**Background**

We wholesale collectors' toys to museum shops and gift shops. Their customers want a wind-up tin robot in the manner of the 1950s: printed tinplate, a key, a buzz and a walk across the table. We want a boxed set of four walking robots in two characters, one with a cap on a round head and one with a smooth domed head. Each character comes in two colour schemes per set.

**Goals**

- 4,000 sets a year, which is 16,000 robots. Colour schemes are issued in eight editions of about 2,000 robots.
- On one winding, a robot walks at least 0.5 m on a smooth table and takes at least 10 s over it.
- It stands unaided, run down, on a shelf that slopes 8° towards its front or back.
- The arms can be swung by hand.
- The set should leave the factory for no more than €60, tooling aside.

**Constraints**

- Each robot stands in an existing carton cell 95 mm wide, 70 mm deep and 155 mm high, whatever position its legs stopped in. Anything loose may lie in the lid.
- No robot weighs more than 110 g with its key, so that the set stays in its postal band.
- Eyes, mouth, hat, ears and similar small trim stay on under a pull of 70 N. The tin around them may dent.
- A foot pushed forwards or backwards by hand with 10 N, while the body is held, does no damage.
- Use is indoors and dry, by adults and older children. Owners will not dismantle or service the toy.
- No batteries.

## Design

**Walking without lifting a foot**

The first question is how a 140 mm robot walks without falling over. If it lifts its feet, it must balance on one. The legs stand 15.5 mm either side of the middle and the wider feet are 22 mm across, so a foot's inner edge ends 4.5 mm short of the centre of mass. The robot would topple sideways at every step. Feet wide enough to reach past the middle would collide. So both feet stay down and shuffle: they roll forwards freely and refuse to roll back.

Each leg is a steel bar that rocks about a hip 62 mm above the floor. A crank pin with a 2 mm throw runs in a slot 14 mm above the hip, so the leg swings asin(2/14) = 8.2° each way. With 54.5 mm from hip to ankle, the foot strokes 2 × 54.5 × 2/14 = 15.6 mm. The cranks stand opposite each other, so one turn gives two steps, 31 mm at most.

A foot fixed to its leg would tilt by the same 8.2° and lift a roller that stands 15.5 mm from the ankle by 2.2 mm. Parallel links keep the sole level instead. One link 5 mm from the bar would do in principle, but 0.1 mm of play at each pivot then lets the body lean about 2.3°. Two links 10 mm apart halve that, and I need the margin. The rear rollers stand 14 mm behind the hip and the centre of mass lies near hip height, so without play the robot tips at atan(14/62) = 12.7°. With all play taken up I expect about 10°.

Each foot has two nylon rollers with ribbed natural-rubber tyres. Each carries twelve ratchet teeth, and a brass leaf on the sole locks the rear one backwards. A locking step can waste up to one tooth, 25/12 = 2.1 mm.

**Half a metre from five turns of the key**

A spring coupled straight to the cranks would give five turns and 155 mm. One gear pair of 44:8 makes that 27.5 turns. The spring is a strip 0.2 × 5 mm and about 600 mm long, coiled within Ø19. Its stiffness is 206,000 × 0.00333 × 2π/600 = 7.2 N mm a turn. With a quarter turn of preload it gives 38 N mm when wound, at an average bending stress of 6 × 38/(5 × 0.2²) = 1,140 MPa and up to 1,370 MPa where it bends most, so it must be hardened spring steel.

After friction the crank gets about 6 N mm wound and 3 N mm half wound. Walking takes roughly 0.2 N at a foot, or 11 N mm at the hip. Half wound, with the throw at its worst, the hip gets 3/2 × 12 = 18 N mm. With about 1.4 turns left it falls below 11 and the robot stops walking. That leaves 3.6 × 5.5 = 20 useful crank turns. If half a ratchet tooth is lost per step, they give 20 × 2 × 14.5 = 580 mm; if a whole tooth is lost, 540 mm. Play of 0.1 mm at hip and crank pin can take another 0.1 × (68.5 + 54.5)/14 = 0.9 mm a step, which leaves 0.50 to 0.55 m.

A wound spring gives several times the torque that walking needs, so unbraked the legs would race. A second pair, 40:8, drives a nine-point star that throws a weighted pallet to and fro. I size it to hold the crank to 120 rpm: 600 rpm at the star, 90 swings to and fro a second, and the buzz that customers want. At that pace 20 turns last 10 s, and longer as the spring weakens.

A key fixed to the robot has to turn outside the arm. With wings 62 mm from the middle and the other arm at 41 mm, the toy would be 103 mm wide and miss the carton cell. So the key is loose. The arm is lifted to insert it and then rests on its shank.

**One mechanism under two costumes**

€60 a set is €15 a robot. Two clockworks would mean two sets of dies at 8,000 a year each, so both characters share the motor, leg linkage and running gear: 49 of the capped robot's 80 pieces, key included. The same aim rules out bought bearings. Shafts run in pierced holes with 0.1 mm play and a drop of oil. It also decides the joints: tabs and riveted tenons, no screws.

The motor sits between two 0.5 mm plates, 14 mm over their outsides, so that it fits between the legs. A bent-wire crankshaft could not pass its throws through close bearing holes. I use a straight shaft and press a die-cast zinc crank on each end once the plates are closed.

The 10 N push sets the pin sizes. With the crank pin at its lowest, it sees 10 × 54.5/12 = 45 N and the hip pin 55 N. The leg bar hangs 7.8 mm outside the plate, so a Ø2.5 hip pin sees 55 × 7.8/1.53 = 280 MPa. Cold-drawn C10C steel yields near 300 MPa, which leaves too little in hand; the Ø1.5 wire of the lighter shafts would see 1,300 MPa. The crankshaft is Ø2.5 too. Gear wheels, bars, links and soles are stamped from DC01 sheet, hard-rolled for the leg bars and the main wheel, and pins and shafts are headed, because volumes start at 16,000 a year.

**Tin that must not let go**

The shells are 0.2 mm tinplate. A capped torso has about 10,500 mm² of it, 16 g. At 0.3 mm it would gain 8 g, and with the limbs and head also thicker the robot would pass 110 g. Editions of 2,000 are printed flat and then go through common dies. Print rules out soldering, so shells hold by tabs. Each body is a front and a back drawn towards the seam, without undercuts. The back laps 1 mm over the front, and six tabs tuck into slots or holes. The domed head and trunk are one pressing a side; the capped head is a separate pair of shells on a neck.

A folded tab opens at about 6 N per mm of width in 0.2 plate. Two 5 mm tabs would then hold an eye to 60 N at most. So eyes, mouth, neck and domed ears are of 0.25 plate, at 9 N per mm: 81 N for a domed ear. An eye's two tabs would hold 90 N with the usual 1.3 mm hooks. Theirs are 1.6 mm long, to catch behind the round face, and the longer lever leaves 90 × 1.3/1.6 = 73 N, only 3 N in hand. The mouth's shorter hooks hold a little over 80 N. The hat has 20.4 mm of tabs in 0.2 plate, about 120 N.

The arms hang loose on a Ø2 wire through the body, between brass sleeves and pressed-on brass ends. An arm that is pulled open bares raw tin edges. Three 3 mm tabs on a capped arm, or four 2 mm tabs on a domed one, would open at about 50 N, less than the trim's. So a capped arm has six, 6 × 3 × 6 = 108 N if all share the pull, and a domed one eight, 8 × 2 × 6 = 96 N, which means more folding by hand.

A domed arm is held only at the shoulder, where four of its tabs open at 4 × 2 × 6 = 48 N. Its brass end is therefore pressed on from outside, through the shell, and has a Ø5 head that keeps the shell on but lets the arm swing. The tin should hold about 5 × 0.2 × 300 = 300 N under that head.

**Closing it up**

There are no cables or boards. Pillars, shafts and spring go into one motor plate. The shafts have pointed ends of different lengths, so the second plate finds them one after another. Cranks and cross pins follow, then each leg from the inside out, with a keeper riveted over the pin ends. The back shell goes on with the head or ears already tabbed in, then the front, the shoulder wire and the arms. After that nothing opens without bending tabs, which suits a toy that nobody services.

**Against the brief**

- Carton cell: met. The largest width is 82.6 mm of 95, the depth with the feet fully apart 45 + 15.6 = 60.6 mm of 70, and the height 140 mm of 155. The key lies in the lid.
- 0.5 m and 10 s: to be tested; I calculate 0.50 to 0.55 m and 10 s or a little more, so both margins are thin. If they fail, the cranks need a longer throw and the pallet a heavier bob.
- 8° slope: to be tested. I expect it to tip at 10°. Facing downhill it could also roll away: the slope pulls with 0.9 × sin 8° = 0.13 N, and only the drag of rollers and pawls, which I put at about 0.2 N, holds it. If it rolls, the pawls must press harder.
- Mass: to be weighed. With its key the capped robot adds up to about 99 g and the domed one to 92 g, 382 g a set.
- 70 N on trim: to be tested, eyes and arms by a pull. The eyes should hold 73 N, which leaves only 3 N in hand; if they fail, they need shorter hooks. The capped robot's ear pins, claws and shoulder buttons need a pull test as well, and so do the domed arms' brass ends, which are only pressed on their wire. Whatever gives way needs a larger head or a deeper bore.
- 10 N on a foot: not met yet. The hip pin sees 280 MPa, and the leg bar 185 MPa, near the yield of soft steel; soft DC01 is only sure of 140. With the spring wound tight, the push also puts up to 45 × 2/2 = 45 N on a tooth of the main wheel, 1.1 mm high and 0.87 mm thick at its root, which then sees up to 45 × 1.1 × 6/0.87² = 390 MPa. So leg bars and main wheel are of hard-rolled DC01 strip, temper C590, which yields near 500 MPa. The crankshaft's pinion is of C10C and only 0.72 mm thick at the root, so its tooth sees up to 45 × 1.1 × 6/0.72² = 570 MPa: it must be case-hardened, or the main wheel made wider. The hip pins need harder wire or a larger diameter. The ratchet's two thin fingers may still bend: they take 45 × 11/7 = 71 N between them. They must be stronger, and their thickness and length have to be worked out against the force of winding, which may become stiffer.
- Arms moved by hand: met, as they turn freely on a Ø2 wire in Ø2.1 holes, but they do not stay raised.
- Volume and editions: not met yet. Common dies and flat printing serve them, but only four of the eight colour schemes are worked out. The other four must be drawn before set 2,001.
- No batteries: met; the spring is the only supply.
- Indoor, dry use: print and zinc plating suit it. For older children's fingers, the shells' cut edges must be deburred and checked.
- €60: not costed. The shared mechanism, pierced bearings and tabs serve it; some 300 pieces a set assembled by hand work against it. Pieces and assembly time must be costed before dies are ordered.

I accept two weak spots. There is no stop lever, so the owner holds the legs while winding. The last turn or so of the spring is too weak to walk the robot.

The model that follows has neither the stronger ratchet fingers, pinion and hip pins nor the other four colour schemes. The fingers, the pinion and the hip pins must be settled before release, and a foot then tested by a push with the spring wound tight.

design.py (build123d, millimetres) builds the pieces and their assembly, and ends with product, the parts list, where each made piece names the folder of its shop programs. Its other words: bodies: what moves as one, the first standing still; rolls: how it runs on the floor; show: about six seconds of the product at work; along: threaded on before the wire is fixed; yearly: how many are made in a year; spec: the ratings, loads, sizes and flows of such a product. Part 1 of 3:

FILE: design.py
"""Four wind-up tinplate walkers, two with a capped head and two with a domed one, on one clockwork and one leg linkage."""

import math
from bisect import bisect
from functools import cache
from itertools import accumulate

from build123d import *


# Heights of body, motor and leg pieces count from the hip axis, those of foot pieces from the floor. Every axis lies along x.

# ---- Tinplate and its joints
TIN, TRIM = 0.2, 0.25               # plate for the shells, and for eyes, ear caps, mouth and neck
LAP_PLAY = 0.04                     # between sheets that lie on each other: room for their print
STEP = TIN + LAP_PLAY               # a front shell is this much smaller than the back shell that laps over it
LAP = 1.0
CAPPED_LOBE, DOMED_LOBE = (5.6, 4.2, 2.5), (4.4, 2.6, 1.7)      # the round part of a seam tab: width, length, radius
TAB_W, TAB_REACH, TUCK = 2.0, 0.4, 1.1      # its tongue: width, lobe to slot, depth in the slot
CURVED_TAB = 0.14                   # a flat tongue that goes on from a curved wall is drawn inside that wall's thickness
SLOT_W, SLOT_L, CURVED_SLOT = 0.5, 2.3, 0.7
CAM_TAB, CAM_HOLE = 1.6, 1.8        # in a slanting wall a narrow tab goes through a round hole
FOLD = 1.3                          # the folded end of a tab; it opens at 6 N for each mm of width in shell plate, and at 9 N in trim plate
RIM = 6.0                           # straight wall that a drawn form has beyond its trim line

# ---- Skeleton
HIP_Z = 62.0
ANKLE_Z = 7.5
LEG = HIP_Z - ANKLE_Z
LEG_X = 15.5
LINK_Y = 5.0                        # a parallel link stands this far before, and one behind, hip and ankle
LEG_PIVOTS = (0, -LINK_Y, LINK_Y)
CRANK_Z, THROW = 14.0, 2.0
SWING = math.degrees(math.asin(THROW / CRANK_Z))
BELLY = -7.0                        # underside of both bodies
BACK_Y = 17.0                       # outside of both backs
WIRE, PIVOT = 1.5, 1.6              # light shafts and tenons, and the pierced holes that they run in with a drop of oil
PIN, PIN_HOLE = 2.5, 2.6            # crankshaft, crank pins and cross pins: sized for 10 N on a foot
END_PLAY = 0.15

# ---- Clockwork
MAIN_MODULE, SECOND_MODULE, PRESSURE, SHIFT, BACKLASH = 0.5, 0.4, 20, 0.3, 0.08
PINION_TEETH, MAIN_TEETH, SECOND_TEETH = 8, 44, 40
MAIN_CENTRES = MAIN_MODULE * (MAIN_TEETH + PINION_TEETH) / 2
SECOND_CENTRES = SECOND_MODULE * (SECOND_TEETH + PINION_TEETH) / 2
ARBOR_Y = 5.0
ARBOR_LEAN = math.degrees(math.asin(ARBOR_Y / MAIN_CENTRES))
ARBOR = (ARBOR_Y, CRANK_Z + MAIN_CENTRES * math.cos(math.radians(ARBOR_LEAN)))
ARBOR_TURN = (180 - PINION_TEETH * ARBOR_LEAN) / MAIN_TEETH - 90 - ARBOR_LEAN        # the main wheel meshes with the crankshaft's pinion while the throws stand upright
CRANK = (0, CRANK_Z)
ESCAPE = (-SECOND_CENTRES, CRANK_Z)
PALLET_CENTRES = 7.0
PALLET = (-SECOND_CENTRES, CRANK_Z - PALLET_CENTRES)
PILLARS = [(-6.5, 32.5), (13, 9), (-9, 1.5)]        # the first one anchors the mainspring
PILLAR_D = 2.2
PLATE_T, INSIDE = 0.5, 6.5          # the plates' inner faces stand INSIDE from the middle
OUTSIDE, SHOULDER = INSIDE + PLATE_T, INSIDE - END_PLAY
PLATE_OUTLINE = [(-9, -3), (9, -3), (BACK_Y - TIN, 1), (BACK_Y - TIN, 32), (-9, 36), (-12.5, 18), (-12.5, 1)]
PLATE_WINDOWS = [((-3, 7), (6, 7), 7.5), ((-4.5, 21), (-3.5, 25.5), 8.5), ((8.5, 16.5), (10, 17.5), 9), ((11, 26.5), (12, 27.5), 4.5)]      # from, to, width
TANGS, TANG_W, TANG_FOLD = (5, 28), 2.4, 2.2
PEEN_D, PEEN_H = 2.3, 0.35          # a peened end of Ø1.5 wire
JOURNAL, SEAT_D, SEAT_SQUARE, CORE_D = 3.0, 3.8, 3.0, 4.6
KEY_SQUARE, SQUARE_FROM, ARBOR_END = 2.4, 12.0, 21.5
SLIT_W, SLIT_DEEP = 1.0, 2.0
MAIN_X, MAIN_T, WHEEL_PLAY = -0.2, 1.0, 0.05
RATCHET_SEAT = MAIN_X - WHEEL_PLAY
RATCHET_T, RATCHET_HUB = 0.2, 6.6
WINDOWS, WINDOW = 12, (2.7, 1.9)    # a click every 30 degrees; a window is 0.4 wider on each side than the path of a finger
FINGER_R, FINGER_W, FINGER_ARC = 7.0, 1.8, 55       # the ratchet's fingers lie flat along an arc of so many degrees
RAMP_L, RAMP_RISE = 1.7, 24         # their tips rise by degrees into the windows
STRIP_T, STRIP_W, SPRING_X = 0.2, 5.0, 1.1
COILS = [(6, 0.36), (24, 0.44)]      # half coils and their pitch, run down: 600 mm of strip within Ø19, about evenly stressed when wound
WINDING, PRELOAD = 5, 0.25          # turns of the key until the coils close on the core, and turns left in the run-down spring: 40 N mm and 1,370 MPa wound
TONGUE, SPRING_BEND, EYE_GAP = (0.6, 1.75), 0.9, 0.06       # the inner end hooks in the slit; the outer end is rolled round its pillar
CRANK_HUB, ESCAPE_HUB = 3.0, 2.3    # each pinion is cut on its shaft, which stays under the teeth's roots
TIGHT, STUB_SPREAD, STUB_TAIL, STAKE_H = 0.08, 0.5, 0.4, 0.25       # a wheel is pressed on the stubs of its pinion's teeth, whose ends are riveted over it
CRANK_TEETH_X, ESCAPE_TEETH_X, SECOND_T, STAR_T = (-1.6, MAIN_X + MAIN_T), (-3.2, -0.6), 0.6, 0.8
SECOND_HOLES = (4.7, 3.0)           # radius, diameter
SPINDLE_D, PALLET_SEAT, PALLET_HEAD, PALLET_TAIL = 2.0, 2.4, 2.9, 0.6
ESCAPE_END, SPINDLE_END, LEAD_IN = 9.5, 8.5, 0.35       # the shafts' pointed ends find the closing plate one after the other, and the pillars last
STAR_POINTS, STAR_R, STAR_ROOT, STAR_TIP, STAR_TURN = 9, 4.8, 3.0, 0.25, 10
NOSE_AT, NOSE_SPAN, NOSE_R = 4.7, 50, 0.45      # the pallet's noses: from the star's axis, degrees each way, radius
PALLET_T, BOB_AT, BOB_D, COLLAR_D, COLLAR_L = 1.0, 11.5, 6.0, 3.4, 0.8
PALLET_X = ESCAPE_TEETH_X[1] + (STAR_T - PALLET_T) / 2
CRANK_X, CRANK_END, CRANK_FLATS, CRANK_TIGHT = 8.5, 12.6, 1.9, 0.015     # each crank is pressed on two flats, up to their shoulder; the leg bar keeps it there
CRANK_D, CRANK_L, CRANK_PIN_L = 4.8, 5.4, 3.0
SOCKET, SOCKET_DEEP, SOCKET_D, SHANK_D, SHANK_L = 2.5, 8.0, 4.8, 3.6, 45.0       # the key's wings turn 10 outside the arm, which rests on its shank
WING_D, WING_Y, WING_T, WING_HOLE, KEY_HOLE = 11.0, 8.5, 1.3, 4.0, 5.8

# ---- Leg linkage and running gear
BAR_T, BAR_W, BAR_HEAD_W, BAR_X = 0.8, 4.0, 6.4, 14.8
SLOT_SPARE = 0.8                    # beyond the crank pin's travel, at each end of its slot
LINK_W, EYE_D, TOP_EYE_D, RIVET_D, RIVET_HEAD, HEAD_H = 2.4, 4.2, 5.0, 2.0, 3.4, 0.5
LEG_DEPTH = 18.0
WINGS, WING_W = (-13.5, -39.5), 3.2             # cross arms of the bar, caught in the leg's seam
LEG_TOP, LEG_OUT = 3.5, 20.5
LINK_SLOT = (PIN + 0.4, PIN + 2)
KEEPER_X, KEEPER_W = LEG_OUT + END_PLAY, 4.0        # a keeper on the cross pins' shoulders sets the legs' end play
SOLE_Z, SOLE_T = 1.0, 0.5
SOLE_TOP = SOLE_Z + SOLE_T
ROLLERS_Y = (-15.5, 14.0)           # front and rear: with the links' play taken up, the robot tips at 10 degrees
ROLLER_D, ROLLER_W, ROLLER_RIBS, RIB_DEEP = 8.0, 9.4, 24, 0.25
AXLE_D, AXLE_TENON = 1.8, 1.2
TYRE_SEAT, TYRE_STRETCH, TYRE_W, FLANGE_D, FLANGE_T = 5.0, 0.4, 5.4, 6.2, 0.8
CLICK_W, CLICK_R, CLICK_ROOT, CLICK_TEETH, CLICK_AT = 2.6, 2.3, 1.85, 12, -4
TYRE_X = CLICK_W + FLANGE_T - ROLLER_W / 2
EAR_X, EAR_W, EAR_BEND, WINDOW_L, LANCE = 4.9, 4.4, 0.3, 7.8, 0.6
PAWL_T, PAWL_W, PAWL_X, PAWL_ROOT, PAWL_RISE, PAWL_BEND = 0.25, 2.2, -3.55, -3.6, 1.4, 0.2       # the leaf bears 15 N end-on: the tyre skids first
PAD_AT, PAD_W, PAD_L, PAWL_TAB_W = (-5.3, -8.5), 4.4, 5.4, 3.0      # the pawl's pad, and the tabs that hold it on the sole
FOOT_TABS = (-7, 9.3)

# ---- Shoulders
ARM_WIRE, ARM_HOLE, ARM_TIGHT = 2.0, 2.1, 0.06       # the wire's ends are knurled, and what is pressed on them stops on the floor of its bore
CAP_D, CAP_H, CAP_BORE = 4.6, 2.0, 1.5              # the capped robot's brass buttons
ARM_PIVOT_D, ARM_PIVOT_BORE, ARM_PIVOT_L, ARM_PIVOT_HEAD = 3.6, 3.0, 9.4, (5.0, 0.8)      # the domed robot's pivots reach across the inside of the arm; a head's diameter and height

# ---- Capped robot
TORSO_W, TORSO_TOP, ROOF_W, SIDE_TOP, FRONT_Y = 47.0, 48.0, 31.0, 40.5, -18.5
FACET, FACET_DEEP, TORSO_EDGE, TORSO_CORNER = 7.0, 5.5, 1.2, 4.0
SIDE_TABS = (1, 24)
CAPPED_SHOULDER, CAPPED_ARM_X, CAPPED_SLEEVE_D = 38.5, 33.0, 2.6
CAPPED_CROTCH, LEG_HOLE_X, LEG_HOLE_Y = 10.0, 21.3, 10.9
NECK_D, NECK_H, NECK_TAB_W = 18.0, 1.3, 4.5
NECK_TABS, NECK_HOOK = (25, 90, 155), [(0, TRIM / 2 + STEP), (FOLD, TRIM / 2 + STEP)]       # three tabs fold under the back shell's roof
NECK_CATCH = [(0, 0.65), (-1.5, 0.65)]      # a fourth points forward, and the front shell's roof slides over it
LUG_Y, LUG_W, LUG_RELIEF = 6.3, 6.0, 0.5    # two lugs are lanced from the neck's top, and each is folded over the floor of a head shell
LUGS = [(1, TRIM + STEP), (-1, TRIM + 2 * STEP)]      # back and front: side, rise
HEAD_Z = TORSO_TOP + NECK_H
HEAD_D, HEAD_HIGH, CHIN_D, CHIN_H, HEAD_ROUND = 29.0, 24.2, 19.0, 4.8, 1.5
HEAD_TABS_X, HEAD_TABS_Y, HEAD_TAB_W = 4.2, 1.8, 5.5
TONGUE_END = HEAD_TABS_Y + 2 * STEP + FOLD      # the head's tongues reach so far while they lie flat
EAR_Z, EAR_D, EAR_L, EAR_FLANGE, EAR_LOBE = 18.2, 2.7, 6.0, 5.0, 3.4
EYE_Z, EYE_ANGLE, EYE_CUP = 17.0, 48, (7.2, 3.6, 1.4)       # diameter, height, edge radius
EYE_RISE = 0.13                     # the cup stands this far off the round face, so that its tabs' corners clear it
EYE_HOOK, EYE_TAB_W = [(0, 0.18), (-1.5, 0.6), (-1.5, 1.4), (0.1, 1.0)], 5.0       # a tab on each side runs out along the face, through a slot and back behind it
MOUTH_Z, MOUTH_W, MOUTH_H = 7.8, 16.4, 3.6      # no wider than its slots can be pierced from the front
NOSE = [(11.8, 2.2, 1.1), (17.0, 1.2, -0.2)]                # height, radius, how far it stands out
BRIM_D, BRIM_H, CROWN_D, HAT_H, HAT_ROUND = 32.0, 2.8, 27.0, 6.8, 0.8
HAT_SEAT = 0.32                     # the head's rim seats in the brim's rounded corner, so far under its top
HAT_Z = HEAD_HIGH + HAT_SEAT + TIN - BRIM_H
COLLAR_R, COLLAR_Z = BRIM_D / 2 - TIN - 0.08, HAT_Z - 0.1       # inside the brim the head widens to a collar, and the hat's tabs fold under it
HAT_TABS = [((-90,), [(0, 0.25), (1.05, 0.05)], 2.4), ((18, 162), [(0, 0.25), (1.15, 0.25)], 6.0), ((90,), [(0, 0.25), (0.85, 0.25)], 6.0)]      # angles, hook, width
KNOB, KNOB_Z, KNOB_R = (12.0, 10.6, 10.0), 2.0, 2.6         # deep, wide, high
UPPER_ARM, UPPER_ARM_R = (10.6, 9.4), 3.2
ELBOW_Z, ELBOW_D = -22.5, 13.2
FOREARM_D, FOREARM_L, FOREARM_BEND, WRIST_R = 9.4, 18.0, 68, 1.2
ARM_FLANGE = 0.9
CLAW_T, CLAW_D, CLAW_AT, CLAW_GAP, CLAW_NECK, CLAW_TEE = 1.2, 9.0, 7.5, 3.8, 3.6, 6.0
LEG_W, LEG_ROUND, COVER_ROUND, SHELL_EDGE = 10.0, 2.6, 1.6, -3.0
LEG_TABS, LEG_TAB_Y = [(-19.2, -16.0), (-48.6, -45.4)], 5.4
SCALLOP_TOP, SCALLOP_R = -10.6, 1.4     # the shell's edge is scalloped above, between and below its tabs
BRIDGE_X, BRIDGE_Y, BRIDGE_Z, BRIDGE_BEND = 10.35, 9.5, -10.4, 0.5
FOOT_W, TOE_Y, HEEL_Y, FOOT_TOP, FOOT_CORNER, FOOT_ROUND = 21.0, -21.5, 19.5, 9.0, 3.5, 2.0
FOOT_HOLE = (10.8, 19.4)

# ---- Domed robot. A row: height, half width, depth of the front, depth of the back, fullness (2 is an ellipse)
TRUNK = [(-7, 15.5, 8, 8, 3.5), (-6.7, 17.6, 10.2, 10.6, 3.5), (-5.6, 20.4, 12.6, 13.4, 3.5), (-3.5, 22.8, 14.6, 15.6, 3.5), (0, 24.5, 16, 16.8, 3.6),
         (3, 25.1, 16.6, 17, 3.8), (6.6, 25.3, 16.9, 17, 3.8), (8, 25.9, 17.6, 17.5, 3.8), (15, 25.9, 17.6, 17.5, 3.8), (16.4, 25.4, 17.1, 17, 3.8),
         (24, 25.3, 17.2, 17, 3.8), (32, 25.2, 17, 17, 3.6), (37, 23.8, 16.7, 16.6, 3.2), (43, 21.2, 15.9, 15.6, 2.9), (49, 18.2, 14.6, 14.3, 2.6),
         (52.5, 16.3, 13.6, 13.3, 2.4), (55, 15.3, 13.6, 13.2, 2.3), (62, 14.5, 13.5, 13.1, 2.2), (67, 13.6, 12.9, 12.5, 2.1), (71, 11.8, 11.5, 11.1, 2),
         (74.5, 9, 9.5, 8.8, 2), (77, 5.1, 6.8, 5.7, 2), (78, 1.6, 4.5, 2.8, 2)]
SHOULDER_PAD = [(0, 26, 53.2, 10.6), (20, 27, 53.2, 10.4), (25, 29.6, 53.2, 9.9), (26.5, 31.8, 52.7, 9), (27.2, 34, 51.5, 7.6)]     # x, from and to height, depth
PAD_FULL = 3.2
FRONT_WALL, BACK_WALL = 3.4, 1.2    # straight wall beside the seam
BROW = [(0, 65.6), (2, 66.3), (4.3, 66.7), (6.6, 65.9), (8.4, 64.2)]
BROW_R, BROW_OUT = 1.3, 0.7
EYEBALL, EYEBALL_R, EYEBALL_OUT = (4.2, 63.0), 5.5, 0.55
DOMED_EAR_Z, DOMED_EAR_LEAN, DOMED_EAR = 62.4, 7, (8.4, 2.8, 1.8)
EAR_TABS, EAR_HOOK, EAR_CATCH, EAR_TAB_W = (-45, 45), [(0, 0.8), (FOLD, 0.8)], [(0, 0.9), (-FOLD, 0.9)], 3.0
DOMED_SHOULDER, DOMED_ARM_X, DOMED_SLEEVE_D = 44.0, 29.7, 3.2
DOMED_CROTCH, DOMED_TABS = 6.6, (3.5, 24)
SHOULDER_TAB = 48.5                 # behind the top of each arm
# Arm: height from the shoulder, front edge, rear edge, width out from the arm plate, fullness
SLEEVE_ARM = [(-50.2, -7, -4, 2.2, 2.2), (-49.3, -8.6, -2.6, 4, 2.4), (-46.5, -9.4, -1.4, 5.2, 2.8), (-44, -9.6, -0.8, 5.4, 2.8), (-42.4, -11.6, -0.5, 5.5, 2.6),
              (-40, -11.2, -0.3, 5.8, 2.6), (-37, -7.6, 0, 6.2, 2.4), (-35.2, -7.5, 1.3, 7.4, 2.4), (-33.6, -6.8, 1.3, 7.3, 2.4), (-32, -6.9, 2.6, 8.4, 2.4),
              (-30.2, -6.1, 2.7, 8.1, 2.4), (-28.4, -6.3, 4, 9.2, 2.4), (-26.4, -5.5, 4.3, 9, 2.4), (-24, -5.5, 5.6, 9.9, 2.4), (-21.5, -5.7, 7, 11, 2.4),
              (-18.6, -5.1, 7.1, 10.4, 2.4), (-15.3, -5.9, 8, 11.6, 2.4), (-12, -5.4, 7.2, 10.1, 2.6), (-7, -6, 6.8, 9.6, 2.6), (0, -6.1, 6.1, 9, 2.6),
              (2.6, -5.3, 5.3, 7.4, 2.5), (4.8, -3.4, 3.4, 4.6, 2.3), (5.6, -1.4, 1.4, 2.2, 2.2)]
ARM_WALL, ARM_TABS = 1.2, (-4, -4, -9.5, -9.5, -25.2, -20, -45.3, -40)       # tabs at the front and rear edge by turns
# Leg: height, half depth, width of the inner half, width of the outer half, fullness
SHAPED_LEG = [(-52, 8.4, 4.4, 5.1, 2.6), (-48, 8.6, 4.9, 5.6, 2.5), (-42, 9, 6.3, 6.4, 2.4), (-37, 9, 6.8, 6.5, 2.4), (-31, 8.4, 6.4, 5.3, 2.4), (-26.6, 7.6, 5.5, 3.9, 2.5),
              (-22, 8.4, 7, 4.6, 2.4), (-16, 9, 8, 5.1, 2.5), (-11, 9, 8, 5.1, 2.6), (-4, 8.8, 8, 5.3, 3), (5, 8.6, 8, 5.3, 3.4)]
SHAPED_LEG_END, LEG_WALL = -50.6, 0.6
SEAM_X = BAR_X + BAR_T / 2
LEG_PAD, LEG_LOBE, LOBE_AT, LOBE_REACH = 3.1, 2.6, 1.2, 2.75       # a seam tab: its raised root and its lobe, each LOBE_AT from the seam, and where its tongue turns in
BOOT_W, BOOT_TOE, BOOT_HEEL, BOOT_CORNER, WELT_TOP, WELT_ROUND = 22.0, -25.0, 20.0, 8.5, 4.4, 0.5
# Boot: place along it, half width, height, fullness
BOOT = [(-24.2, 2.2, 4.9, 2.2), (-23.6, 5, 6.5, 2.4), (-22, 7.6, 8.2, 2.6), (-19, 9.6, 9.8, 2.7), (-14, 10.2, 11, 2.8), (-8, 10.2, 12, 3), (0, 10.2, 12.3, 3),
        (10, 10.2, 12.2, 3), (14.5, 9.5, 11.4, 3), (17.3, 7.6, 9.7, 2.8), (18.7, 5, 7.3, 2.4), (19.2, 2.2, 4.9, 2.2)]
BOOT_WALL, BOOT_HOLE = 3.2, (12.0, 19.8)        # the leg swings clear of the opening's ends

# ---- The set, from the left
TEAL, ORANGE, YELLOW, RED = range(4)
STANDS = [(-153, 0), (-40, 0), (55, 0), (153, 0)]
KEY_AT = (LEG_X + 1, 78)


# ======== Shapes that several pieces share

def polar(r, degrees):
    return Vector(r * math.cos(math.radians(degrees)), r * math.sin(math.radians(degrees)))


def block(x, y, z):
    """A box between two values on each axis."""
    return Solid.make_box(*(abs(b - a) for a, b in (x, y, z)), Plane((min(x), min(y), min(z))))


def outline(*corners):
    """A face through corners (u, v) or (u, v, radius)."""
    with BuildSketch(mode=Mode.PRIVATE) as shape:
        Polygon(*(c[:2] for c in corners), align=None)
        for u, v, r in (c for c in corners if len(c) == 3 and c[2]):
            fillet(shape.vertices().sort_by_distance((u, v, 0))[0], r)
    return shape.sketch


def bar_between(a, b, width):
    """A round-ended bar from centre to centre."""
    a, b = Vector(a), Vector(b)
    with BuildSketch(mode=Mode.PRIVATE) as shape:
        with Locations((a + b) / 2):
            SlotCenterToCenter((b - a).length, width, math.degrees(math.atan2((b - a).Y, (b - a).X)))
    return shape.sketch


def strip(path, t, inside):
    """The section of sheet t thick whose middle follows the path, bent with that inside radius."""
    points, sides = [Vector(p) for p in path], []
    ways = [(b - a).normalized() for a, b in zip(points, points[1:])]
    for side in (1, -1):
        out = [Vector(-w.Y, w.X) * (side * t / 2) for w in ways]
        here, edges = points[0] + out[0], []
        for p, a, b, m, n in zip(points[1:], ways, ways[1:], out, out[1:]):
            back = (inside + t / 2) * math.tan(math.radians(a.get_angle(b)) / 2)
            edges += [Edge.make_line(here, p - a * back + m), Edge.make_tangent_arc(p - a * back + m, a, here := p + b * back + n)]
        sides.append([*edges, Edge.make_line(here, points[-1] + out[-1])])
    ends = [Edge.make_line(sides[0][k] @ at, sides[1][k] @ at) for k, at in ((0, 0), (-1, 1))]
    return Face(Wire([*sides[0], *sides[1], *ends]))


def tab(at, along, out, path, width=TAB_W, t=TIN, inside=0.1):
    """A bent tab: its path counts from at, in the directions along and out."""
    plane = Plane(at, x_dir=along, z_dir=Vector(along).cross(Vector(out))).offset(-width / 2)
    return Solid.extrude(plane * strip(path, t, inside), plane.z_dir * width)


def piercer(axis, at, u, v=0, r=0, long=2.0, turn=0):
    """A piercing punch along X, Y, Z or a vector: round of diameter u, or u by v on the next two axes."""
    square_on = {"X": Plane.YZ, "Y": Plane.ZX, "Z": Plane.XY}
    plane = (Plane(at, square_on[axis].x_dir, square_on[axis].z_dir) if isinstance(axis, str) else Plane(at, z_dir=axis)).offset(-long / 2)
    with BuildSketch(mode=Mode.PRIVATE) as shape:
        Circle(u / 2) if not v else RectangleRounded(u, v, r, turn) if r else Rectangle(u, v, turn)
    punch = Solid.extrude(plane * shape.face(), plane.z_dir * long)
    punch.label = axis if isinstance(axis, str) else "cam"
    return punch


def turned(*profile):
    """A solid of revolution about Z from corners (radius, z) or (radius, z, fillet)."""
    return Solid.revolve(Plane.XZ * outline(*profile).face(), 360, Axis.Z)


def row_at(rows, place):
    """The sizes at a place between rows, on curves that pass through them and never overshoot."""
    k = min(max(bisect([r[0] for r in rows], place) - 1, 0), len(rows) - 2)
    return eased(rows, [r[0] for r in rows], k, place)


def eased(rows, run, k, place):
    def slope(i):
        rates = [[(v - u) / (run[j + 1] - run[j]) for u, v in zip(rows[j], rows[j + 1])] for j in (max(i - 1, 0), min(i, len(rows) - 2))]
        return [2 * p * q / (p + q) if p * q > 0 else 0 for p, q in zip(*rates)]
    h = run[k + 1] - run[k]
    t = (place - run[k]) / h
    return [(1 + 2 * t) * (1 - t) ** 2 * a + t * (1 - t) ** 2 * h * p + t * t * (3 - 2 * t) * b + t * t * (t - 1) * h * q
            for a, b, p, q in zip(rows[k], rows[k + 1], slope(k), slope(k + 1))]


def arch(z, x0, x1, depth, full, wall, count=16):
    """Evenly spaced points of one section: from x0 to x1, arching from y = -wall to y = -depth."""
    turns = [math.pi * k / 400 for k in range(401)]
    fine = [Vector((x0 + x1) / 2 - (x1 - x0) / 2 * math.copysign(abs(math.cos(a)) ** (2 / full), math.cos(a)),
                   -wall - (depth - wall) * (math.sin(a) ** (2 / full) if 0 < a < turns[-1] else 0), z) for a in turns]
    run = [0, *accumulate((b - a).length for a, b in zip(fine, fine[1:]))]
    spots = [(bisect(run, s := run[-1] * k / count) - 1, s) for k in range(1, count)]
    return [fine[0], *(fine[i] + (fine[i + 1] - fine[i]) * ((s - run[i]) / (run[i + 1] - run[i])) for i, s in spots), fine[-1]]


def sculpted(rows, wall, inset, pitch, rim=RIM):
    """A drawn form lofted along Z through rows (z, x0, x1, depth, fullness), inset below its surface. It arches toward -Y, and its straight wall runs on to y = rim."""
    run = [0, *accumulate(math.hypot(b[0] - a[0], max(abs(v - u) for u, v in zip(a[1:4], b[1:4]))) for a, b in zip(rows, rows[1:]))]
    count = round(run[-1] / pitch)
    places = [run[-1] * i / count for i in range(count + 1)]
    grid = [arch(*eased(rows, run, min(bisect(run, s) - 1, len(rows) - 2), s), wall) for s in places]
    sections = []
    for i, row in enumerate(grid):
        below, above, last = grid[max(i - 1, 0)], grid[min(i + 1, count)], len(row) - 1
        round_ways = [Vector(0, -1, 0), *(b - a for a, b in zip(row, row[2:])), Vector(0, 1, 0)]
        points = [p - w.cross(b - a).normalized() * inset for p, w, a, b in zip(row, round_ways, below, above)]
        if i in (0, count):
            points = [Vector(p.X, p.Y, row[0].Z + (inset if i == 0 else -inset)) for p in points]
        speed = (points[1] - points[0]).length
        curve = Edge.make_spline(points, [round_ways[0] * speed, round_ways[-1] * speed], parameters=list(range(last + 1)), scale=False)
        corners = [points[-1], Vector(points[-1].X, rim + inset, points[-1].Z), Vector(points[0].X, rim + inset, points[0].Z), points[0]]
        sections.append(Wire([curve, *(Edge.make_line(a, b) for a, b in zip(corners, corners[1:]))]))
    return Solid.make_loft(sections)


def teeth(count, module, shift, backlash):
    """The outline of a spur gear with a tooth on +X."""
    pitch, angle = module * count / 2, math.radians(PRESSURE)
    base, tip, root = pitch * math.cos(angle), pitch + module * (1 + shift), pitch - module * (1.25 - shift)
    involute = lambda r: math.tan(a := math.acos(min(base / r, 1))) - a
    half = lambda r: math.degrees((module * (math.pi / 2 + 2 * shift * math.tan(angle)) - backlash) / 2 / pitch + involute(pitch) - involute(r))
    start, edges = base if base > root + 0.1 else root, []
    for at in (360 * k / count for k in range(count)):
        for side in (-1, 1):
            edges.append(Edge.make_three_point_arc(*(polar(r, at + side * half(r)) for r in (start, (start + tip) / 2, tip))))
            if start > root:
                edges.append(Edge.make_line(polar(root, at + side * half(root)), polar(start, at + side * half(root))))
        edges.append(Edge.make_line(polar(tip, at - half(tip)), polar(tip, at + half(tip))))
        edges.append(Edge.make_line(polar(root, at + half(root)), polar(root, at + 360 / count - half(root))))
    face = Face(Wire(edges))
    return face if face.normal_at().Z > 0 else -face


def peened(at, way, tenon, folded):
    """The profile of a tenon's end at z = at: spread into a head, or standing out with the same metal."""
    head = PEEN_D * tenon / WIRE
    if folded:
        return [(tenon / 2, at), (head / 2, at), (head / 2, at + way * PEEN_H, 0.25), (0, at + way * PEEN_H)]
    tail = at + way * PEEN_H * (head / tenon) ** 2 * 0.95
    return [(tenon / 2, tail, 0.2), (0, tail)]


def both_ends(*half):
    """A solid of revolution whose lower half mirrors these corners."""
    return turned(*((p[0], -p[1], *p[2:]) for p in half[::-1]), *half)


def pointed(d, end):
    """The profile of a shaft's end with its lead-in."""
    return [(d / 2, end - 1.5 * LEAD_IN), (d / 2 - LEAD_IN, end), (0, end)]


# ======== Clockwork
# Flat and round pieces lie with their Z along the robot's x, and their X and Y along its y and z.

def make_motor_plate(folded=True):
    back, bend = BACK_Y - TIN, BACK_Y + LAP_PLAY + PLATE_T / 2
    with BuildPart() as plate:
        with BuildSketch():
            add(outline(*((*p, 1.5) for p in PLATE_OUTLINE)))
            add([bar_between(*window) for window in PLATE_WINDOWS], mode=Mode.SUBTRACT)
            with Locations(ESCAPE, PALLET, *PILLARS):
                Circle(PIVOT / 2, mode=Mode.SUBTRACT)
            with Locations(CRANK, *((y, 0) for y in LEG_PIVOTS)):
                Circle(PIN_HOLE / 2, mode=Mode.SUBTRACT)
            with Locations(ARBOR):
                Circle(JOURNAL / 2 + 0.05, mode=Mode.SUBTRACT)
        extrude(amount=PLATE_T)
        path = [(back - 1, 0), (bend, 0), (bend, TANG_FOLD)] if folded else [(back - 1, 0), (bend + TANG_FOLD - 0.2, 0)]
        add([tab((0, z, PLATE_T / 2), (1, 0, 0), (0, 0, 1), path, TANG_W, PLATE_T, 0.2) for z in TANGS])
    return plate.part


def make_pillar(folded=True):
    with BuildPart() as pillar:
        add(both_ends((PILLAR_D / 2, INSIDE, 0.2), (WIRE / 2, INSIDE), *peened(OUTSIDE, 1, WIRE, folded)))
    return pillar.part


def spring_path():
    """The mainspring's middle line from the arbor's slit outward: (length, 0) for a straight, (radius, degrees) for a bend to the left."""
    radii = list(accumulate((pitch / 2 for count, pitch in COILS for _ in range(count)), initial=math.hypot(TONGUE[1], SPRING_BEND) + SPRING_BEND))
    facing = math.degrees(math.atan2(SPRING_BEND, TONGUE[1]))
    moves, centre = [(TONGUE[1] - TONGUE[0], 0), (SPRING_BEND, 90 + facing), *((r, 180) for r in radii[:-1])], Vector()
    for r, wider in zip(radii, radii[1:]):
        facing += 180
        centre += polar(r - wider, facing)
    eye = [(PILLAR_D + STRIP_T) / 2 + LAP_PLAY + k * (STRIP_T + EYE_GAP) / 2 for k in (2, 1, 0)]       # a turn and a half: the pull clamps the end under the first turn
    to_pillar = (Vector(PILLARS[0]) - Vector(ARBOR)).rotate(Axis.Z, -ARBOR_TURN) - centre
    leaves = math.degrees(math.atan2(to_pillar.Y, to_pillar.X) - math.acos((radii[-1] - eye[0]) / to_pillar.length))
    return [*moves, (radii[-1], (leaves - facing) % 360), (math.sqrt(to_pillar.length ** 2 - (radii[-1] - eye[0]) ** 2), 0), *((r, 180) for r in eye)]


def make_mainspring():
    with BuildPart() as spring:
        with BuildSketch():
            with BuildLine():
                sides = []
                for off in (STRIP_T / 2, -STRIP_T / 2):
                    here, way = Vector(TONGUE[0], off), Vector(1, 0)
                    for size, turn in spring_path():
                        edge = JernArc(here, way, size - off, turn) if turn else Line(here, here + way * size)
                        here, way = edge @ 1, edge % 1
                    sides.append(here)
                Line(*sides)
                Line((TONGUE[0], STRIP_T / 2), (TONGUE[0], -STRIP_T / 2))
            make_face()
        extrude(amount=STRIP_W, dir=(0, 0, 1))
    return spring.part


def round_arbor():
    """Journal, seat for the main wheel, core for the spring, and the stem for the key."""
    core = MAIN_X + MAIN_T + WHEEL_PLAY
    return turned((0, -OUTSIDE - 1), (JOURNAL / 2, -OUTSIDE - 1, 0.5), (JOURNAL / 2, -SHOULDER), (SEAT_D / 2, -SHOULDER, 0.2), (SEAT_D / 2, core),
                  (CORE_D / 2, core), (CORE_D / 2, SHOULDER), (JOURNAL / 2, SHOULDER), (JOURNAL / 2, ARBOR_END, 0.5), (0, ARBOR_END))


def make_arbor(folded=True):
    with BuildPart() as arbor:
        add(round_arbor())
        for square, start, end in ((SEAT_SQUARE, -SHOULDER, RATCHET_SEAT), (KEY_SQUARE, SQUARE_FROM, ARBOR_END)):
            with BuildSketch(Plane.XY.offset(start)):
                Rectangle(2 * CORE_D, 2 * CORE_D)
                Rectangle(square, square, mode=Mode.SUBTRACT)
            extrude(amount=end - start, mode=Mode.SUBTRACT)
        with BuildSketch(Plane.YZ.offset(CORE_D / 2)):
            with Locations((0, SPRING_X + STRIP_W / 2)):
                SlotOverall(STRIP_W + 0.1, SLIT_W, rotation=90)
        extrude(amount=-SLIT_DEEP, mode=Mode.SUBTRACT)
        if folded:      # two lugs are staked up behind the ratchet
            with Locations((0, 0, RATCHET_SEAT - RATCHET_T)):
                Box(SEAT_SQUARE + 0.8, 1.4, 0.4, align=(Align.CENTER, Align.CENTER, Align.MAX))
    return arbor.part


def make_main_wheel():
    with BuildPart() as wheel:
        with BuildSketch():
            add(teeth(MAIN_TEETH, MAIN_MODULE, -SHIFT, BACKLASH))
            Circle(SEAT_D / 2 + 0.05, mode=Mode.SUBTRACT)
            with PolarLocations(FINGER_R, WINDOWS):
                RectangleRounded(*WINDOW, 0.3, mode=Mode.SUBTRACT)
        extrude(amount=MAIN_T)
    return wheel.part


def make_ratchet():
    """Two sprung fingers drive the main wheel by its windows, and ride out of them as the key turns."""
    tip = WINDOW[1] / 2 - 0.08
    root = tip - RAMP_L - 0.6
    with BuildSketch(mode=Mode.PRIVATE) as finger:
        with Locations((0, root)):
            Circle(FINGER_R + FINGER_W / 2)
            Circle(FINGER_R - FINGER_W / 2, mode=Mode.SUBTRACT)
            Polygon((0, 0), polar(2 * FINGER_R, -FINGER_ARC), (2 * FINGER_R, 0), align=None, mode=Mode.INTERSECT)
        add(bar_between((0, 0), Vector(0, root) + polar(FINGER_R - 0.4, -FINGER_ARC - 3), FINGER_W + 1))
    with BuildPart() as ratchet:
        with BuildSketch() as shape:
            Circle(RATCHET_HUB / 2)
            with PolarLocations(0, 2):
                add(finger.sketch)
            fillet([v for v in shape.vertices() if abs(v.Y) > 1 - root and math.hypot(v.X, v.Y) < FINGER_R + 0.3 and abs(v.X) > FINGER_R / 2], 0.5)
            Rectangle(SEAT_SQUARE + 0.04, SEAT_SQUARE + 0.04, mode=Mode.SUBTRACT)
        extrude(amount=RATCHET_T)
        path = [(root, 0), (tip - RAMP_L, 0), (tip, RAMP_L * math.tan(math.radians(RAMP_RISE)))]
        add([tab((s * FINGER_R, 0, RATCHET_T / 2), (0, s, 0), (0, 0, 1), path, FINGER_W, RATCHET_T, 5 * RATCHET_T) for s in (1, -1)])
    return ratchet.part


def pinion(module, teeth_x, way, wheel_t, folded, hobbed):
    """Eight teeth, or their round blank. At one end they stop at the pitch circle as stubs, which key a wheel and are riveted over it."""
    shoulder, stub = teeth_x[way > 0], module * PINION_TEETH
    steps = [(stub + 2 * module * (1 + SHIFT), 0, teeth_x[0] - teeth_x[1])]
    steps += [(stub, 0, wheel_t), (stub + STUB_SPREAD, wheel_t, STAKE_H)] if folded else [(stub, 0, wheel_t + STUB_TAIL)]
    with BuildPart(mode=Mode.PRIVATE) as gear:
        for d, start, length in steps:
            with BuildSketch(Plane.XY.offset(shoulder + way * start)):
                Circle(d / 2)
                if hobbed:
                    add(teeth(PINION_TEETH, module, SHIFT, 0), mode=Mode.INTERSECT if d < steps[0][0] else Mode.REPLACE)
            extrude(amount=way * length, dir=(0, 0, 1))
    return gear.part


def round_crankshaft(folded=False, hobbed=False):
    return both_ends((CRANK_HUB / 2, SHOULDER), (PIN / 2, SHOULDER), *pointed(PIN, CRANK_END)) + pinion(MAIN_MODULE, CRANK_TEETH_X, -1, SECOND_T, folded, hobbed)


def make_crankshaft(folded=True):
    """A straight steel shaft with its pinion; two flats at each end set the cranks opposite."""
    with BuildPart() as shaft:
        add(round_crankshaft(folded, True))
        with BuildSketch(Plane.XY.offset(CRANK_X), Plane.XY.offset(-CRANK_END)):
            Rectangle(2 * PIN, 2 * PIN)
            Rectangle(CRANK_FLATS, 2 * PIN, mode=Mode.SUBTRACT)
        extrude(amount=CRANK_END - CRANK_X, mode=Mode.SUBTRACT)
    return shaft.part


def crank_socket():
    with BuildPart(mode=Mode.PRIVATE) as socket:
        with BuildSketch():
            Circle((PIN - CRANK_TIGHT) / 2)
            Rectangle(CRANK_FLATS - CRANK_TIGHT, PIN, mode=Mode.INTERSECT)
        extrude(amount=CRANK_END - CRANK_X + 0.2)
    return socket.part


def make_crank():
    """Die-cast with its pin, which runs in a leg bar's slot; it is pressed on once the motor is closed."""
    with BuildPart() as crank:
        with BuildSketch():
            add(bar_between((0, 0), (0, THROW + PIN / 2 + 0.5 - CRANK_D / 2), CRANK_D))
        extrude(amount=CRANK_L, taper=1.5)
        with Locations((0, THROW)):
            add(turned((0, CRANK_L), (PIN / 2, CRANK_L), *pointed(PIN, CRANK_L + CRANK_PIN_L)))
        add(crank_socket(), mode=Mode.SUBTRACT)
    return crank.part


def make_escape_pinion(folded=True, hobbed=True):
    with BuildPart() as gear:
        add(both_ends((ESCAPE_HUB / 2, SHOULDER), (WIRE / 2, SHOULDER), *pointed(WIRE, ESCAPE_END)))
        add(pinion(SECOND_MODULE, ESCAPE_TEETH_X, 1, STAR_T, folded, hobbed))
    return gear.part


def make_second_wheel():
    with BuildPart() as wheel:
        with BuildSketch():
            add(teeth(SECOND_TEETH, SECOND_MODULE, -SHIFT, BACKLASH))
            Circle((MAIN_MODULE * PINION_TEETH - TIGHT) / 2, mode=Mode.SUBTRACT)
            with PolarLocations(SECOND_HOLES[0], 5):
                Circle(SECOND_HOLES[1] / 2, mode=Mode.SUBTRACT)
        extrude(amount=SECOND_T)
    return wheel.part


def make_escape_wheel():
    points = [(*tuple(polar(r, (k + half) * 360 / STAR_POINTS))[:2], STAR_TIP) for k in range(STAR_POINTS) for r, half in ((STAR_R, 0), (STAR_ROOT, 0.5))]
    with BuildPart() as wheel:
        with BuildSketch():
            add(outline(*points))
            Circle((SECOND_MODULE * PINION_TEETH - TIGHT) / 2, mode=Mode.SUBTRACT)
        extrude(amount=STAR_T)
    return wheel.part


def make_pallet():
    """An anchor that the star throws to and fro; the bob's inertia sets the pace."""
    centre = Vector(0, PALLET_CENTRES)
    horn = [centre + polar(NOSE_AT + 0.9, NOSE_SPAN - 90), Vector(2.2, 0)]
    with BuildPart() as pallet:
        with BuildSketch():
            Circle(2.1)
            for side in (1, -1):
                tip, back = (Vector(side * p.X, p.Y) for p in (centre + polar(NOSE_AT, NOSE_SPAN - 90), horn[0]))
                add(bar_between(tip, back, 2 * NOSE_R))
                add(bar_between(back + Vector(side * 0.3, -0.4), Vector(side * 1.2, -0.3), 1.6))
            add(bar_between((0, 0), (BOB_AT, 0), 2))
            with Locations((BOB_AT, 0)):
                Circle(BOB_D / 2)
            Circle((PALLET_SEAT - TIGHT) / 2, mode=Mode.SUBTRACT)
        extrude(amount=PALLET_T)
    return pallet.part


def make_spindle(folded=True):
    """The pallet's shaft. The pallet is pressed on a knurl against the collar, and the seat's end is riveted over it."""
    r, seat, top = SPINDLE_D / 2, PALLET_SEAT / 2, PALLET_X + PALLET_T
    pivot = [(r, SHOULDER), (WIRE / 2, SHOULDER), *pointed(WIRE, SPINDLE_END)]
    head = [(seat, top), (PALLET_HEAD / 2, top), (PALLET_HEAD / 2, top + STAKE_H), (r, top + STAKE_H)] if folded else [(seat, top + PALLET_TAIL), (r, top + PALLET_TAIL)]
    collar = [(r, PALLET_X - COLLAR_L), (COLLAR_D / 2, PALLET_X - COLLAR_L, 0.2), (COLLAR_D / 2, PALLET_X, 0.2), (seat, PALLET_X)]
    with BuildPart() as spindle:
        add(turned(*((u, -v) for u, v in pivot[::-1]), *collar, *head, *pivot))
    return spindle.part


def key_socket():
    with BuildPart(mode=Mode.PRIVATE) as socket:
        with BuildSketch(Plane.YZ):
            RectangleRounded(SOCKET + 0.14, SOCKET + 0.14, 0.45)
        extrude(amount=SOCKET_DEEP, taper=0.7)
    return socket.part


def make_key():
    """Die-cast, with a square socket for the arbor."""
    hub = SHANK_L - 4
    with BuildPart() as key:
        with BuildSketch() as wings:
            with Locations((hub + 2, WING_Y), (hub + 2, -WING_Y)):
                Circle(WING_D / 2)
            with Locations((hub + 0.5, 0)):
                Rectangle(7, 2 * WING_Y)
            fillet([v for v in wings.vertices() if abs(v.Y) < WING_Y - 0.5], 1.5)
            with Locations((hub + 2, WING_Y), (hub + 2, -WING_Y)):
                Circle(WING_HOLE / 2, mode=Mode.SUBTRACT)
        extrude(amount=WING_T / 2, both=True, taper=5)
        add(Plane.YZ * turned((0, 0), (SOCKET_D / 2, 0, 0.3), (SOCKET_D / 2, SOCKET_DEEP + 1, 2), (SHANK_D / 2, SOCKET_DEEP + 3, 2), (SHANK_D / 2, hub + 2.5, 1.5), (0, hub + 2.5)))
        add(key_socket(), mode=Mode.SUBTRACT)
    return key.part


# ======== Leg linkage and running gear

def make_cross_pin(folded=True):
    """Carries both legs, or a link of each. Its tenons lead the pieces on, and are spin-riveted, so that it keeps its length."""
    with BuildPart() as pin:
        add(both_ends((PIN / 2, KEEPER_X, 0.3), (WIRE / 2, KEEPER_X), *peened(KEEPER_X + PLATE_T, 1, WIRE, folded)))
    return pin.part


def make_pin_keeper():
    """Ties the ends of the three cross pins together, and keeps a leg on them."""
    with BuildPart() as keeper:
        with BuildSketch():
            add(bar_between((-LINK_Y - 0.5, 0), (LINK_Y + 0.5, 0), KEEPER_W))
            with Locations(*((y, 0) for y in LEG_PIVOTS)):
                Circle(PIVOT / 2, mode=Mode.SUBTRACT)
        extrude(amount=PLATE_T)
    return keeper.part


def make_leg_bar():
    with BuildPart() as bar:
        with BuildSketch() as shape:
            add(bar_between((0, -LEG), (0, 0), BAR_W))
            add(bar_between((0, 0), (0, CRANK_Z + THROW), BAR_HEAD_W))
            Rectangle(BAR_HEAD_W, -WINGS[0], align=(Align.CENTER, Align.MAX))
            with Locations(*((0, z) for z in WINGS)):
                Rectangle(LEG_DEPTH, WING_W)
            fillet([v for v in shape.vertices() if min(abs(v.Y - z) for z in WINGS) < WING_W], 0.4)
            Circle(PIN_HOLE / 2, mode=Mode.SUBTRACT)
            with Locations((0, CRANK_Z)):
                SlotCenterToCenter(2 * (THROW + SLOT_SPARE), PIN_HOLE, rotation=90, mode=Mode.SUBTRACT)
            with Locations((0, -LEG)):
                Circle(RIVET_D / 2 + 0.05, mode=Mode.SUBTRACT)
        extrude(amount=BAR_T / 2, both=True)
    return bar.part


def make_link():
    with BuildPart() as link:
        with BuildSketch() as shape:
            with Locations((0, -LEG / 2)):
                Rectangle(LINK_W, LEG)
            Circle(TOP_EYE_D / 2)
            with Locations((0, -LEG)):
                Circle(EYE_D / 2)
            fillet([v for v in shape.vertices() if abs(abs(v.X) - LINK_W / 2) < 0.01], 2)
            Circle(PIN_HOLE / 2, mode=Mode.SUBTRACT)
            with Locations((0, -LEG)):
                Circle(RIVET_D / 2 + 0.05, mode=Mode.SUBTRACT)
        extrude(amount=BAR_T / 2, both=True)
    return link.part


def make_ankle_rivet(folded=True):
    """A shoulder rivet: the sole's ear is clamped, and the bar or link swings under the head."""
    under = SOLE_T / 2 + BAR_T + 0.1
    with BuildPart() as rivet:
        add(turned(*peened(-SOLE_T / 2, -1, WIRE, folded)[::-1], (WIRE / 2, SOLE_T / 2), (RIVET_D / 2, SOLE_T / 2), (RIVET_D / 2, under),
                   (RIVET_HEAD / 2, under), (RIVET_HEAD / 2, under + HEAD_H, 0.3), (0, under + HEAD_H)))
    return rivet.part


def make_axle(folded=True):
    """Its shoulder bears on the ear that it is riveted in, so the roller keeps its play."""
    end = EAR_X + SOLE_T
    with BuildPart() as axle:
        add(turned(*peened(-end, -1, AXLE_TENON, folded)[::-1], (AXLE_TENON / 2, -EAR_X), (AXLE_D / 2, -EAR_X, 0.1), (AXLE_D / 2, end),
                   (AXLE_D / 2 + 0.5, end), (AXLE_D / 2 + 0.5, end + HEAD_H, 0.3), (0, end + HEAD_H)))
    return axle.part


def make_roller():
    """Ratchet teeth, a flange, and a seat for the tyre."""
    step, end = TYRE_X - FLANGE_T, ROLLER_W / 2
    clicks = [polar(r, CLICK_AT - 90 + k * 360 / CLICK_TEETH) for k in range(CLICK_TEETH) for r in (CLICK_ROOT, CLICK_R)]
    with BuildPart() as roller:
        add(turned((0, step), (FLANGE_D / 2, step), (FLANGE_D / 2, TYRE_X), (TYRE_SEAT / 2, TYRE_X), (TYRE_SEAT / 2, end, 0.6), (0, end)))
        with BuildSketch(Plane.XY.offset(step)):
            Polygon(*clicks, align=None)
        extrude(amount=-CLICK_W)
        Hole(AXLE_D / 2 + 0.1)
    return roller.part


def make_tyre():
    """Ribbed rubber, as moulded. Stretched on the roller it grows by 0.25, and still runs 0.3 clear of sole and shell with all play taken up."""
    ribs = [polar(r, (k + part) * 360 / ROLLER_RIBS) for k in range(ROLLER_RIBS) for r, part in ((ROLLER_D / 2, -0.25), (ROLLER_D / 2, 0.25), (ROLLER_D / 2 - RIB_DEEP, 0.5))]
    with BuildPart() as tyre:
        with BuildSketch():
            Polygon(*ribs, align=None)
            Circle((TYRE_SEAT - TYRE_STRETCH) / 2, mode=Mode.SUBTRACT)
        extrude(amount=TYRE_W)
    return tyre.part


def make_pawl(folded=True):
    """A leaf on the sole; its tip stands in the rear roller's ratchet, so that the foot only rolls forward."""
    tip, wing = ROLLERS_Y[1] + CLICK_ROOT * math.sin(math.radians(CLICK_AT)) - 0.05, PAD_W / 2 + PAWL_BEND + PAWL_T / 2
    rise = (tip - PAWL_ROOT) * math.tan(math.radians(PAWL_RISE))
    under, (x, y), half, neck = -SOLE_T - PAWL_T - LAP_PLAY, PAD_AT, PAD_W / 2 - 0.4, PAWL_ROOT - 0.4
    with BuildPart() as pawl:
        with BuildSketch():
            add(outline((x - half, y - PAD_L / 2, 0.5), (x + half, y - PAD_L / 2, 0.5), (x + half, y + PAD_L / 2, 0.5), (PAWL_X + PAWL_W / 2, neck - 0.8, 0.5),
                        (PAWL_X + PAWL_W / 2, neck), (PAWL_X - PAWL_W / 2, neck), (x - half, y + PAD_L / 2, 0.5)))
        extrude(amount=PAWL_T)
        add(tab((PAWL_X, 0, PAWL_T / 2), (0, 1, 0), (0, 0, 1), [(neck, 0), (PAWL_ROOT, 0), (tip, rise)], PAWL_W, PAWL_T, 2))
        path = [(1, 0), (wing, 0), (wing, under), (wing - FOLD, under)] if folded else [(1, 0), (wing, 0), (wing, under - FOLD + 0.1)]
        add([tab((x, y, PAWL_T / 2), (s, 0, 0), (0, 0, 1), path, PAWL_TAB_W, PAWL_T, PAWL_BEND) for s in (1, -1)])
    return pawl.part

def sole(width, toe, heel, corner):
    """A sole plate with four ears for the axles and a tall one for ankle and links, all lanced up from its windows."""
    middle, root = SOLE_Z + SOLE_T / 2, EAR_X + SOLE_T / 2
    ear_top, ankle_top, ankle_w = ROLLER_D / 2 + 1.9, ANKLE_Z + 1.9, 2 * LINK_Y + 3.8
    with BuildPart() as plate:
        with BuildSketch(Plane.XY.offset(SOLE_Z)):
            with Locations((0, (toe + heel) / 2)):
                RectangleRounded(width, heel - toe, corner)
            with Locations(*((0, y) for y in ROLLERS_Y)):
                Rectangle(2 * (root + 1), WINDOW_L, mode=Mode.SUBTRACT)
            with Locations((-1, 0)):
                Rectangle(ankle_top - middle + 1 + LANCE - 0.3, ankle_w + 2 * LANCE, align=(Align.MIN, Align.CENTER), mode=Mode.SUBTRACT)
            with Locations(*((PAD_AT[0] + s * (PAD_W / 2 + LANCE / 2 + 0.05), PAD_AT[1]) for s in (1, -1))):
                Rectangle(LANCE, PAWL_TAB_W + 0.1, mode=Mode.SUBTRACT)
            with Locations(*((s * width / 2, y) for s in (1, -1) for y in FOOT_TABS)):
                Rectangle(2 * SLOT_W, SLOT_L, mode=Mode.SUBTRACT)
        extrude(amount=SOLE_T)
        for y in ROLLERS_Y:
            add([tab((0, y, 0), (s, 0, 0), (0, 0, 1), [(root + 1, middle), (root, middle), (root, ear_top)], EAR_W, SOLE_T, EAR_BEND) for s in (1, -1)])
        add(tab((0, 0, 0), (1, 0, 0), (0, 0, 1), [(-1, middle), (0, middle), (0, ankle_top)], ankle_w, SOLE_T, EAR_BEND))
        fillet([e for e in plate.edges().filter_by(Axis.X) if e.center().Z > ear_top - 0.01], 1.5)
        with BuildSketch(Plane.YZ):
            with Locations(*((y, ANKLE_Z) for y in LEG_PIVOTS)):
                Circle(PIVOT / 2)
        extrude(amount=width, both=True, mode=Mode.SUBTRACT)
        for s, d in ((1, AXLE_D), (-1, AXLE_TENON)):
            add([piercer("X", (s * root, y, ROLLER_D / 2), d + 0.1) for y in ROLLERS_Y], mode=Mode.SUBTRACT)
    return plate.part


def make_block_sole():
    return sole(FOOT_W, TOE_Y, HEEL_Y, FOOT_CORNER)


def make_boot_sole():
    return sole(BOOT_W, BOOT_TOE, BOOT_HEEL, BOOT_CORNER)


# ======== Shoulders

def shoulder_wire(end):
    """Knurled at both ends; its length sets the arms' end play."""
    with BuildPart() as wire:
        add(both_ends((ARM_WIRE / 2, end - 0.3), (ARM_WIRE / 2 - 0.2, end), (0, end)))
    return wire.part


def sleeve(d, length):
    with BuildPart() as tube:
        Cylinder(d / 2, length, align=(Align.CENTER, Align.CENTER, Align.MIN))
        Hole(ARM_HOLE / 2)
    return tube.part


CAPPED_SLEEVE = (TORSO_W / 2 + 0.05, CAPPED_ARM_X - KNOB[1] / 2 - END_PLAY)
DOMED_SLEEVE = (SHOULDER_PAD[-1][0] + 0.05, DOMED_ARM_X - TIN - 0.05)
CAPPED_CAP_X = CAPPED_ARM_X + KNOB[1] / 2 + END_PLAY        # where the flat side of a cap or pivot stands
DOMED_CAP_X = DOMED_ARM_X + 0.1


def make_long_wire():
    return shoulder_wire(CAPPED_CAP_X + CAP_BORE)


def make_short_wire():
    return shoulder_wire(DOMED_CAP_X + ARM_PIVOT_BORE)


def make_long_sleeve():
    return sleeve(CAPPED_SLEEVE_D, CAPPED_SLEEVE[1] - CAPPED_SLEEVE[0])


def make_short_sleeve():
    return sleeve(DOMED_SLEEVE_D, DOMED_SLEEVE[1] - DOMED_SLEEVE[0])


def blind_bore(depth):
    r = (ARM_WIRE - ARM_TIGHT) / 2
    return [(0, depth), (r, depth), (r, 0.15), (r + 0.15, 0)]


def make_shoulder_cap():
    with BuildPart() as cap:
        add(turned(*blind_bore(CAP_BORE), (CAP_D / 2, 0, 0.3), (CAP_D / 2, CAP_H, 1.4), (0, CAP_H)))
    return cap.part


def make_arm_pivot():
    """Pressed on the wire from outside, through the arm's shell, which turns on it. Its end keeps the arm plate on the wire, and its head keeps the shell."""
    r, (head, high) = ARM_PIVOT_D / 2, ARM_PIVOT_HEAD
    with BuildPart() as pivot:
        add(turned(*blind_bore(ARM_PIVOT_BORE), (r, 0, 0.2), (r, ARM_PIVOT_L), (head / 2, ARM_PIVOT_L, 0.2), (head / 2, ARM_PIVOT_L + high, 0.4), (0, ARM_PIVOT_L + high)))
    return pivot.part


# ======== What both bodies share. Shells are drawn toward -Y; the back shell laps over the front one, and its tabs tuck into it.

def slanting(out):
    return abs(Vector(out).X) < 0.9


def seam_lobe(at, out, lobe, folded):
    """What the trim leaves of the wall for one seam tab."""
    width, length, radius = lobe
    with BuildSketch(mode=Mode.PRIVATE) as shape:
        with Locations((length / 2 - 0.5, 0)):
            RectangleRounded(length + 1, width, radius)
        if not folded:
            Rectangle(length + TAB_REACH + TUCK - 0.1, CAM_TAB if slanting(out) else TAB_W, align=(Align.MIN, Align.CENTER))
    plane = Plane(at, x_dir=(0, -1, 0), z_dir=out).offset(-1.5)
    return Solid.extrude(plane * shape.face(), plane.z_dir * 2.5)


def seam_tongue(at, out, lobe, t=TIN):
    reach = lobe[1] + TAB_REACH
    return tab(at, (0, -1, 0), out, [(lobe[1] - 0.3, -TIN / 2), (reach, -TIN / 2), (reach, -TIN / 2 - TUCK)], CAM_TAB if slanting(out) else TAB_W, t)


def back_of_seam(tabs, folded):
    return block((-40, 40), (0, 30), (-20, 90)).fuse(*(seam_lobe(*place, folded) for place in tabs))


def front_of_seam():
    return block((-40, 40), (-30, LAP), (-20, 90))


def body_piercings(half_width, shoulder, crotch, tabs, back):
    """Openings for legs and shoulder wire; in the back for the key and the motor's tangs, in the front for the seam tabs."""
    cuts = [piercer("Z", (s * (crotch + LEG_HOLE_X) / 2, 0, BELLY + 2), LEG_HOLE_X - crotch, 2 * LEG_HOLE_Y, 1.5, 6) for s in (1, -1)]
    cuts += [piercer("X", (s * half_width, 0 if back else 1, shoulder), ARM_HOLE if back else ARM_HOLE + 2, ARM_HOLE * (not back), ARM_HOLE / 2 - 0.01, 3) for s in (1, -1)]
    if back:        # tang slots and key hole
        cuts += [piercer("Y", (s * (INSIDE + PLATE_T / 2), BACK_Y, z), TANG_W + 0.2, PLATE_T + 0.2) for s in (1, -1) for z in TANGS]
        return [*cuts, piercer("X", (half_width - 2, *ARBOR), KEY_HOLE, long=8)]
    for at, out, lobe in tabs:
        slot = Vector(at) + Vector(0, -lobe[1] - TAB_REACH, 0) - Vector(out) * (STEP + TIN / 2)
        cuts.append(piercer(out, slot, CAM_HOLE) if slanting(out) else piercer("X", slot, SLOT_W, SLOT_L, long=3))
    return cuts


def cup_form(size, inset):
    d, high, edge = size
    return turned((0, -RIM - inset), (d / 2 - inset, -RIM - inset), (d / 2 - inset, high - inset, edge - inset), (0, high - inset))


def rim_tabs(d, angles, hook, width, folded, t=TIN):
    """Tabs that go on from a round rim at z = 0. hook: their corners, each so far toward the axis and so far down."""
    path = [Vector((d - t) / 2 - inward, -down) for inward, down in ((0, 0), *hook)]
    if not folded:
        path = [path[0], path[0] - Vector(0, sum((b - a).length - 0.1 for a, b in zip(path, path[1:])) + 0.1)]
    ring = Solid.revolve(Plane.XZ * strip(path, t, 0.1), 360, Axis.Z)
    return [ring & Rot(0, 0, a) * block((0, d), (-width / 2, width / 2), (-RIM, 1)) for a in angles]


def cup(size, tabs, t=TIN):
    with BuildPart() as shell:
        add(cup_form(size, 0))
        add(cup_form(size, t), mode=Mode.SUBTRACT)
        split(bisect_by=Plane.XY)
        add(tabs)
    return shell.part


# ======== Capped robot

@cache
def torso_form(depth, inset):
    """Half of the faceted torso."""
    corners = [(TORSO_W / 2, BELLY), (TORSO_W / 2, SIDE_TOP), (ROOF_W / 2, TORSO_TOP)]
    with BuildPart(mode=Mode.PRIVATE) as form:
        with BuildSketch(Plane.XZ.offset(-RIM - 1)):
            Polygon(*corners, *((-x, z) for x, z in corners[::-1]), align=None)
        extrude(amount=depth + RIM + 1)
        front = form.faces().sort_by(Axis.Y)[0]
        chamfer([e for e in front.edges() if e.center().Z > BELLY + 1], FACET, FACET_DEEP, reference=front)
        if inset:
            offset(amount=-inset, kind=Kind.INTERSECTION)
        split(bisect_by=Plane.XZ.offset(-RIM - inset))
        fillet(form.edges().filter_by(Axis.Y).group_by(Axis.Z)[0], TORSO_CORNER - inset)
        fillet([e for e in form.edges() if e.center().Y < RIM - 1 and not (e.center().Y > -depth + FACET_DEEP + 1 and e.center().Z < BELLY + TORSO_CORNER + 0.1)], TORSO_EDGE - inset)
    return form.part


def torso_tabs():
    slope = Vector(TORSO_TOP - SIDE_TOP, 0, (TORSO_W - ROOF_W) / 2).normalized()
    tabs = [((s * TORSO_W / 2, 0, z), (s, 0, 0), CAPPED_LOBE) for s in (1, -1) for z in SIDE_TABS]
    return tabs + [((s * (TORSO_W + ROOF_W) / 4, 0, (SIDE_TOP + TORSO_TOP) / 2), (s * slope.X, 0, slope.Z), CAPPED_LOBE) for s in (1, -1)]


def torso_back_form(inset):
    return torso_form(BACK_Y, inset).rotate(Axis.Z, 180)


def torso_front_form(inset):
    return torso_form(STEP - FRONT_Y, STEP + inset)


def torso_piercings(back):
    if back:
        neck = [piercer("Z", polar(NECK_D / 2 - 0.25, a) + Vector(0, 0, TORSO_TOP), CURVED_SLOT, NECK_TAB_W + 0.3, turn=a) for a in NECK_TABS]
    else:
        neck = [piercer("Z", (0, 0, TORSO_TOP), NECK_TAB_W + 0.3, NECK_D + 0.2)]
    return body_piercings(TORSO_W / 2, CAPPED_SHOULDER, CAPPED_CROTCH, torso_tabs(), back) + neck


def make_torso_front():
    with BuildPart() as shell:
        add(torso_front_form(0))
        add(torso_front_form(TIN), mode=Mode.SUBTRACT)
        add(front_of_seam(), mode=Mode.INTERSECT)
        add(torso_piercings(False), mode=Mode.SUBTRACT)
    return shell.part
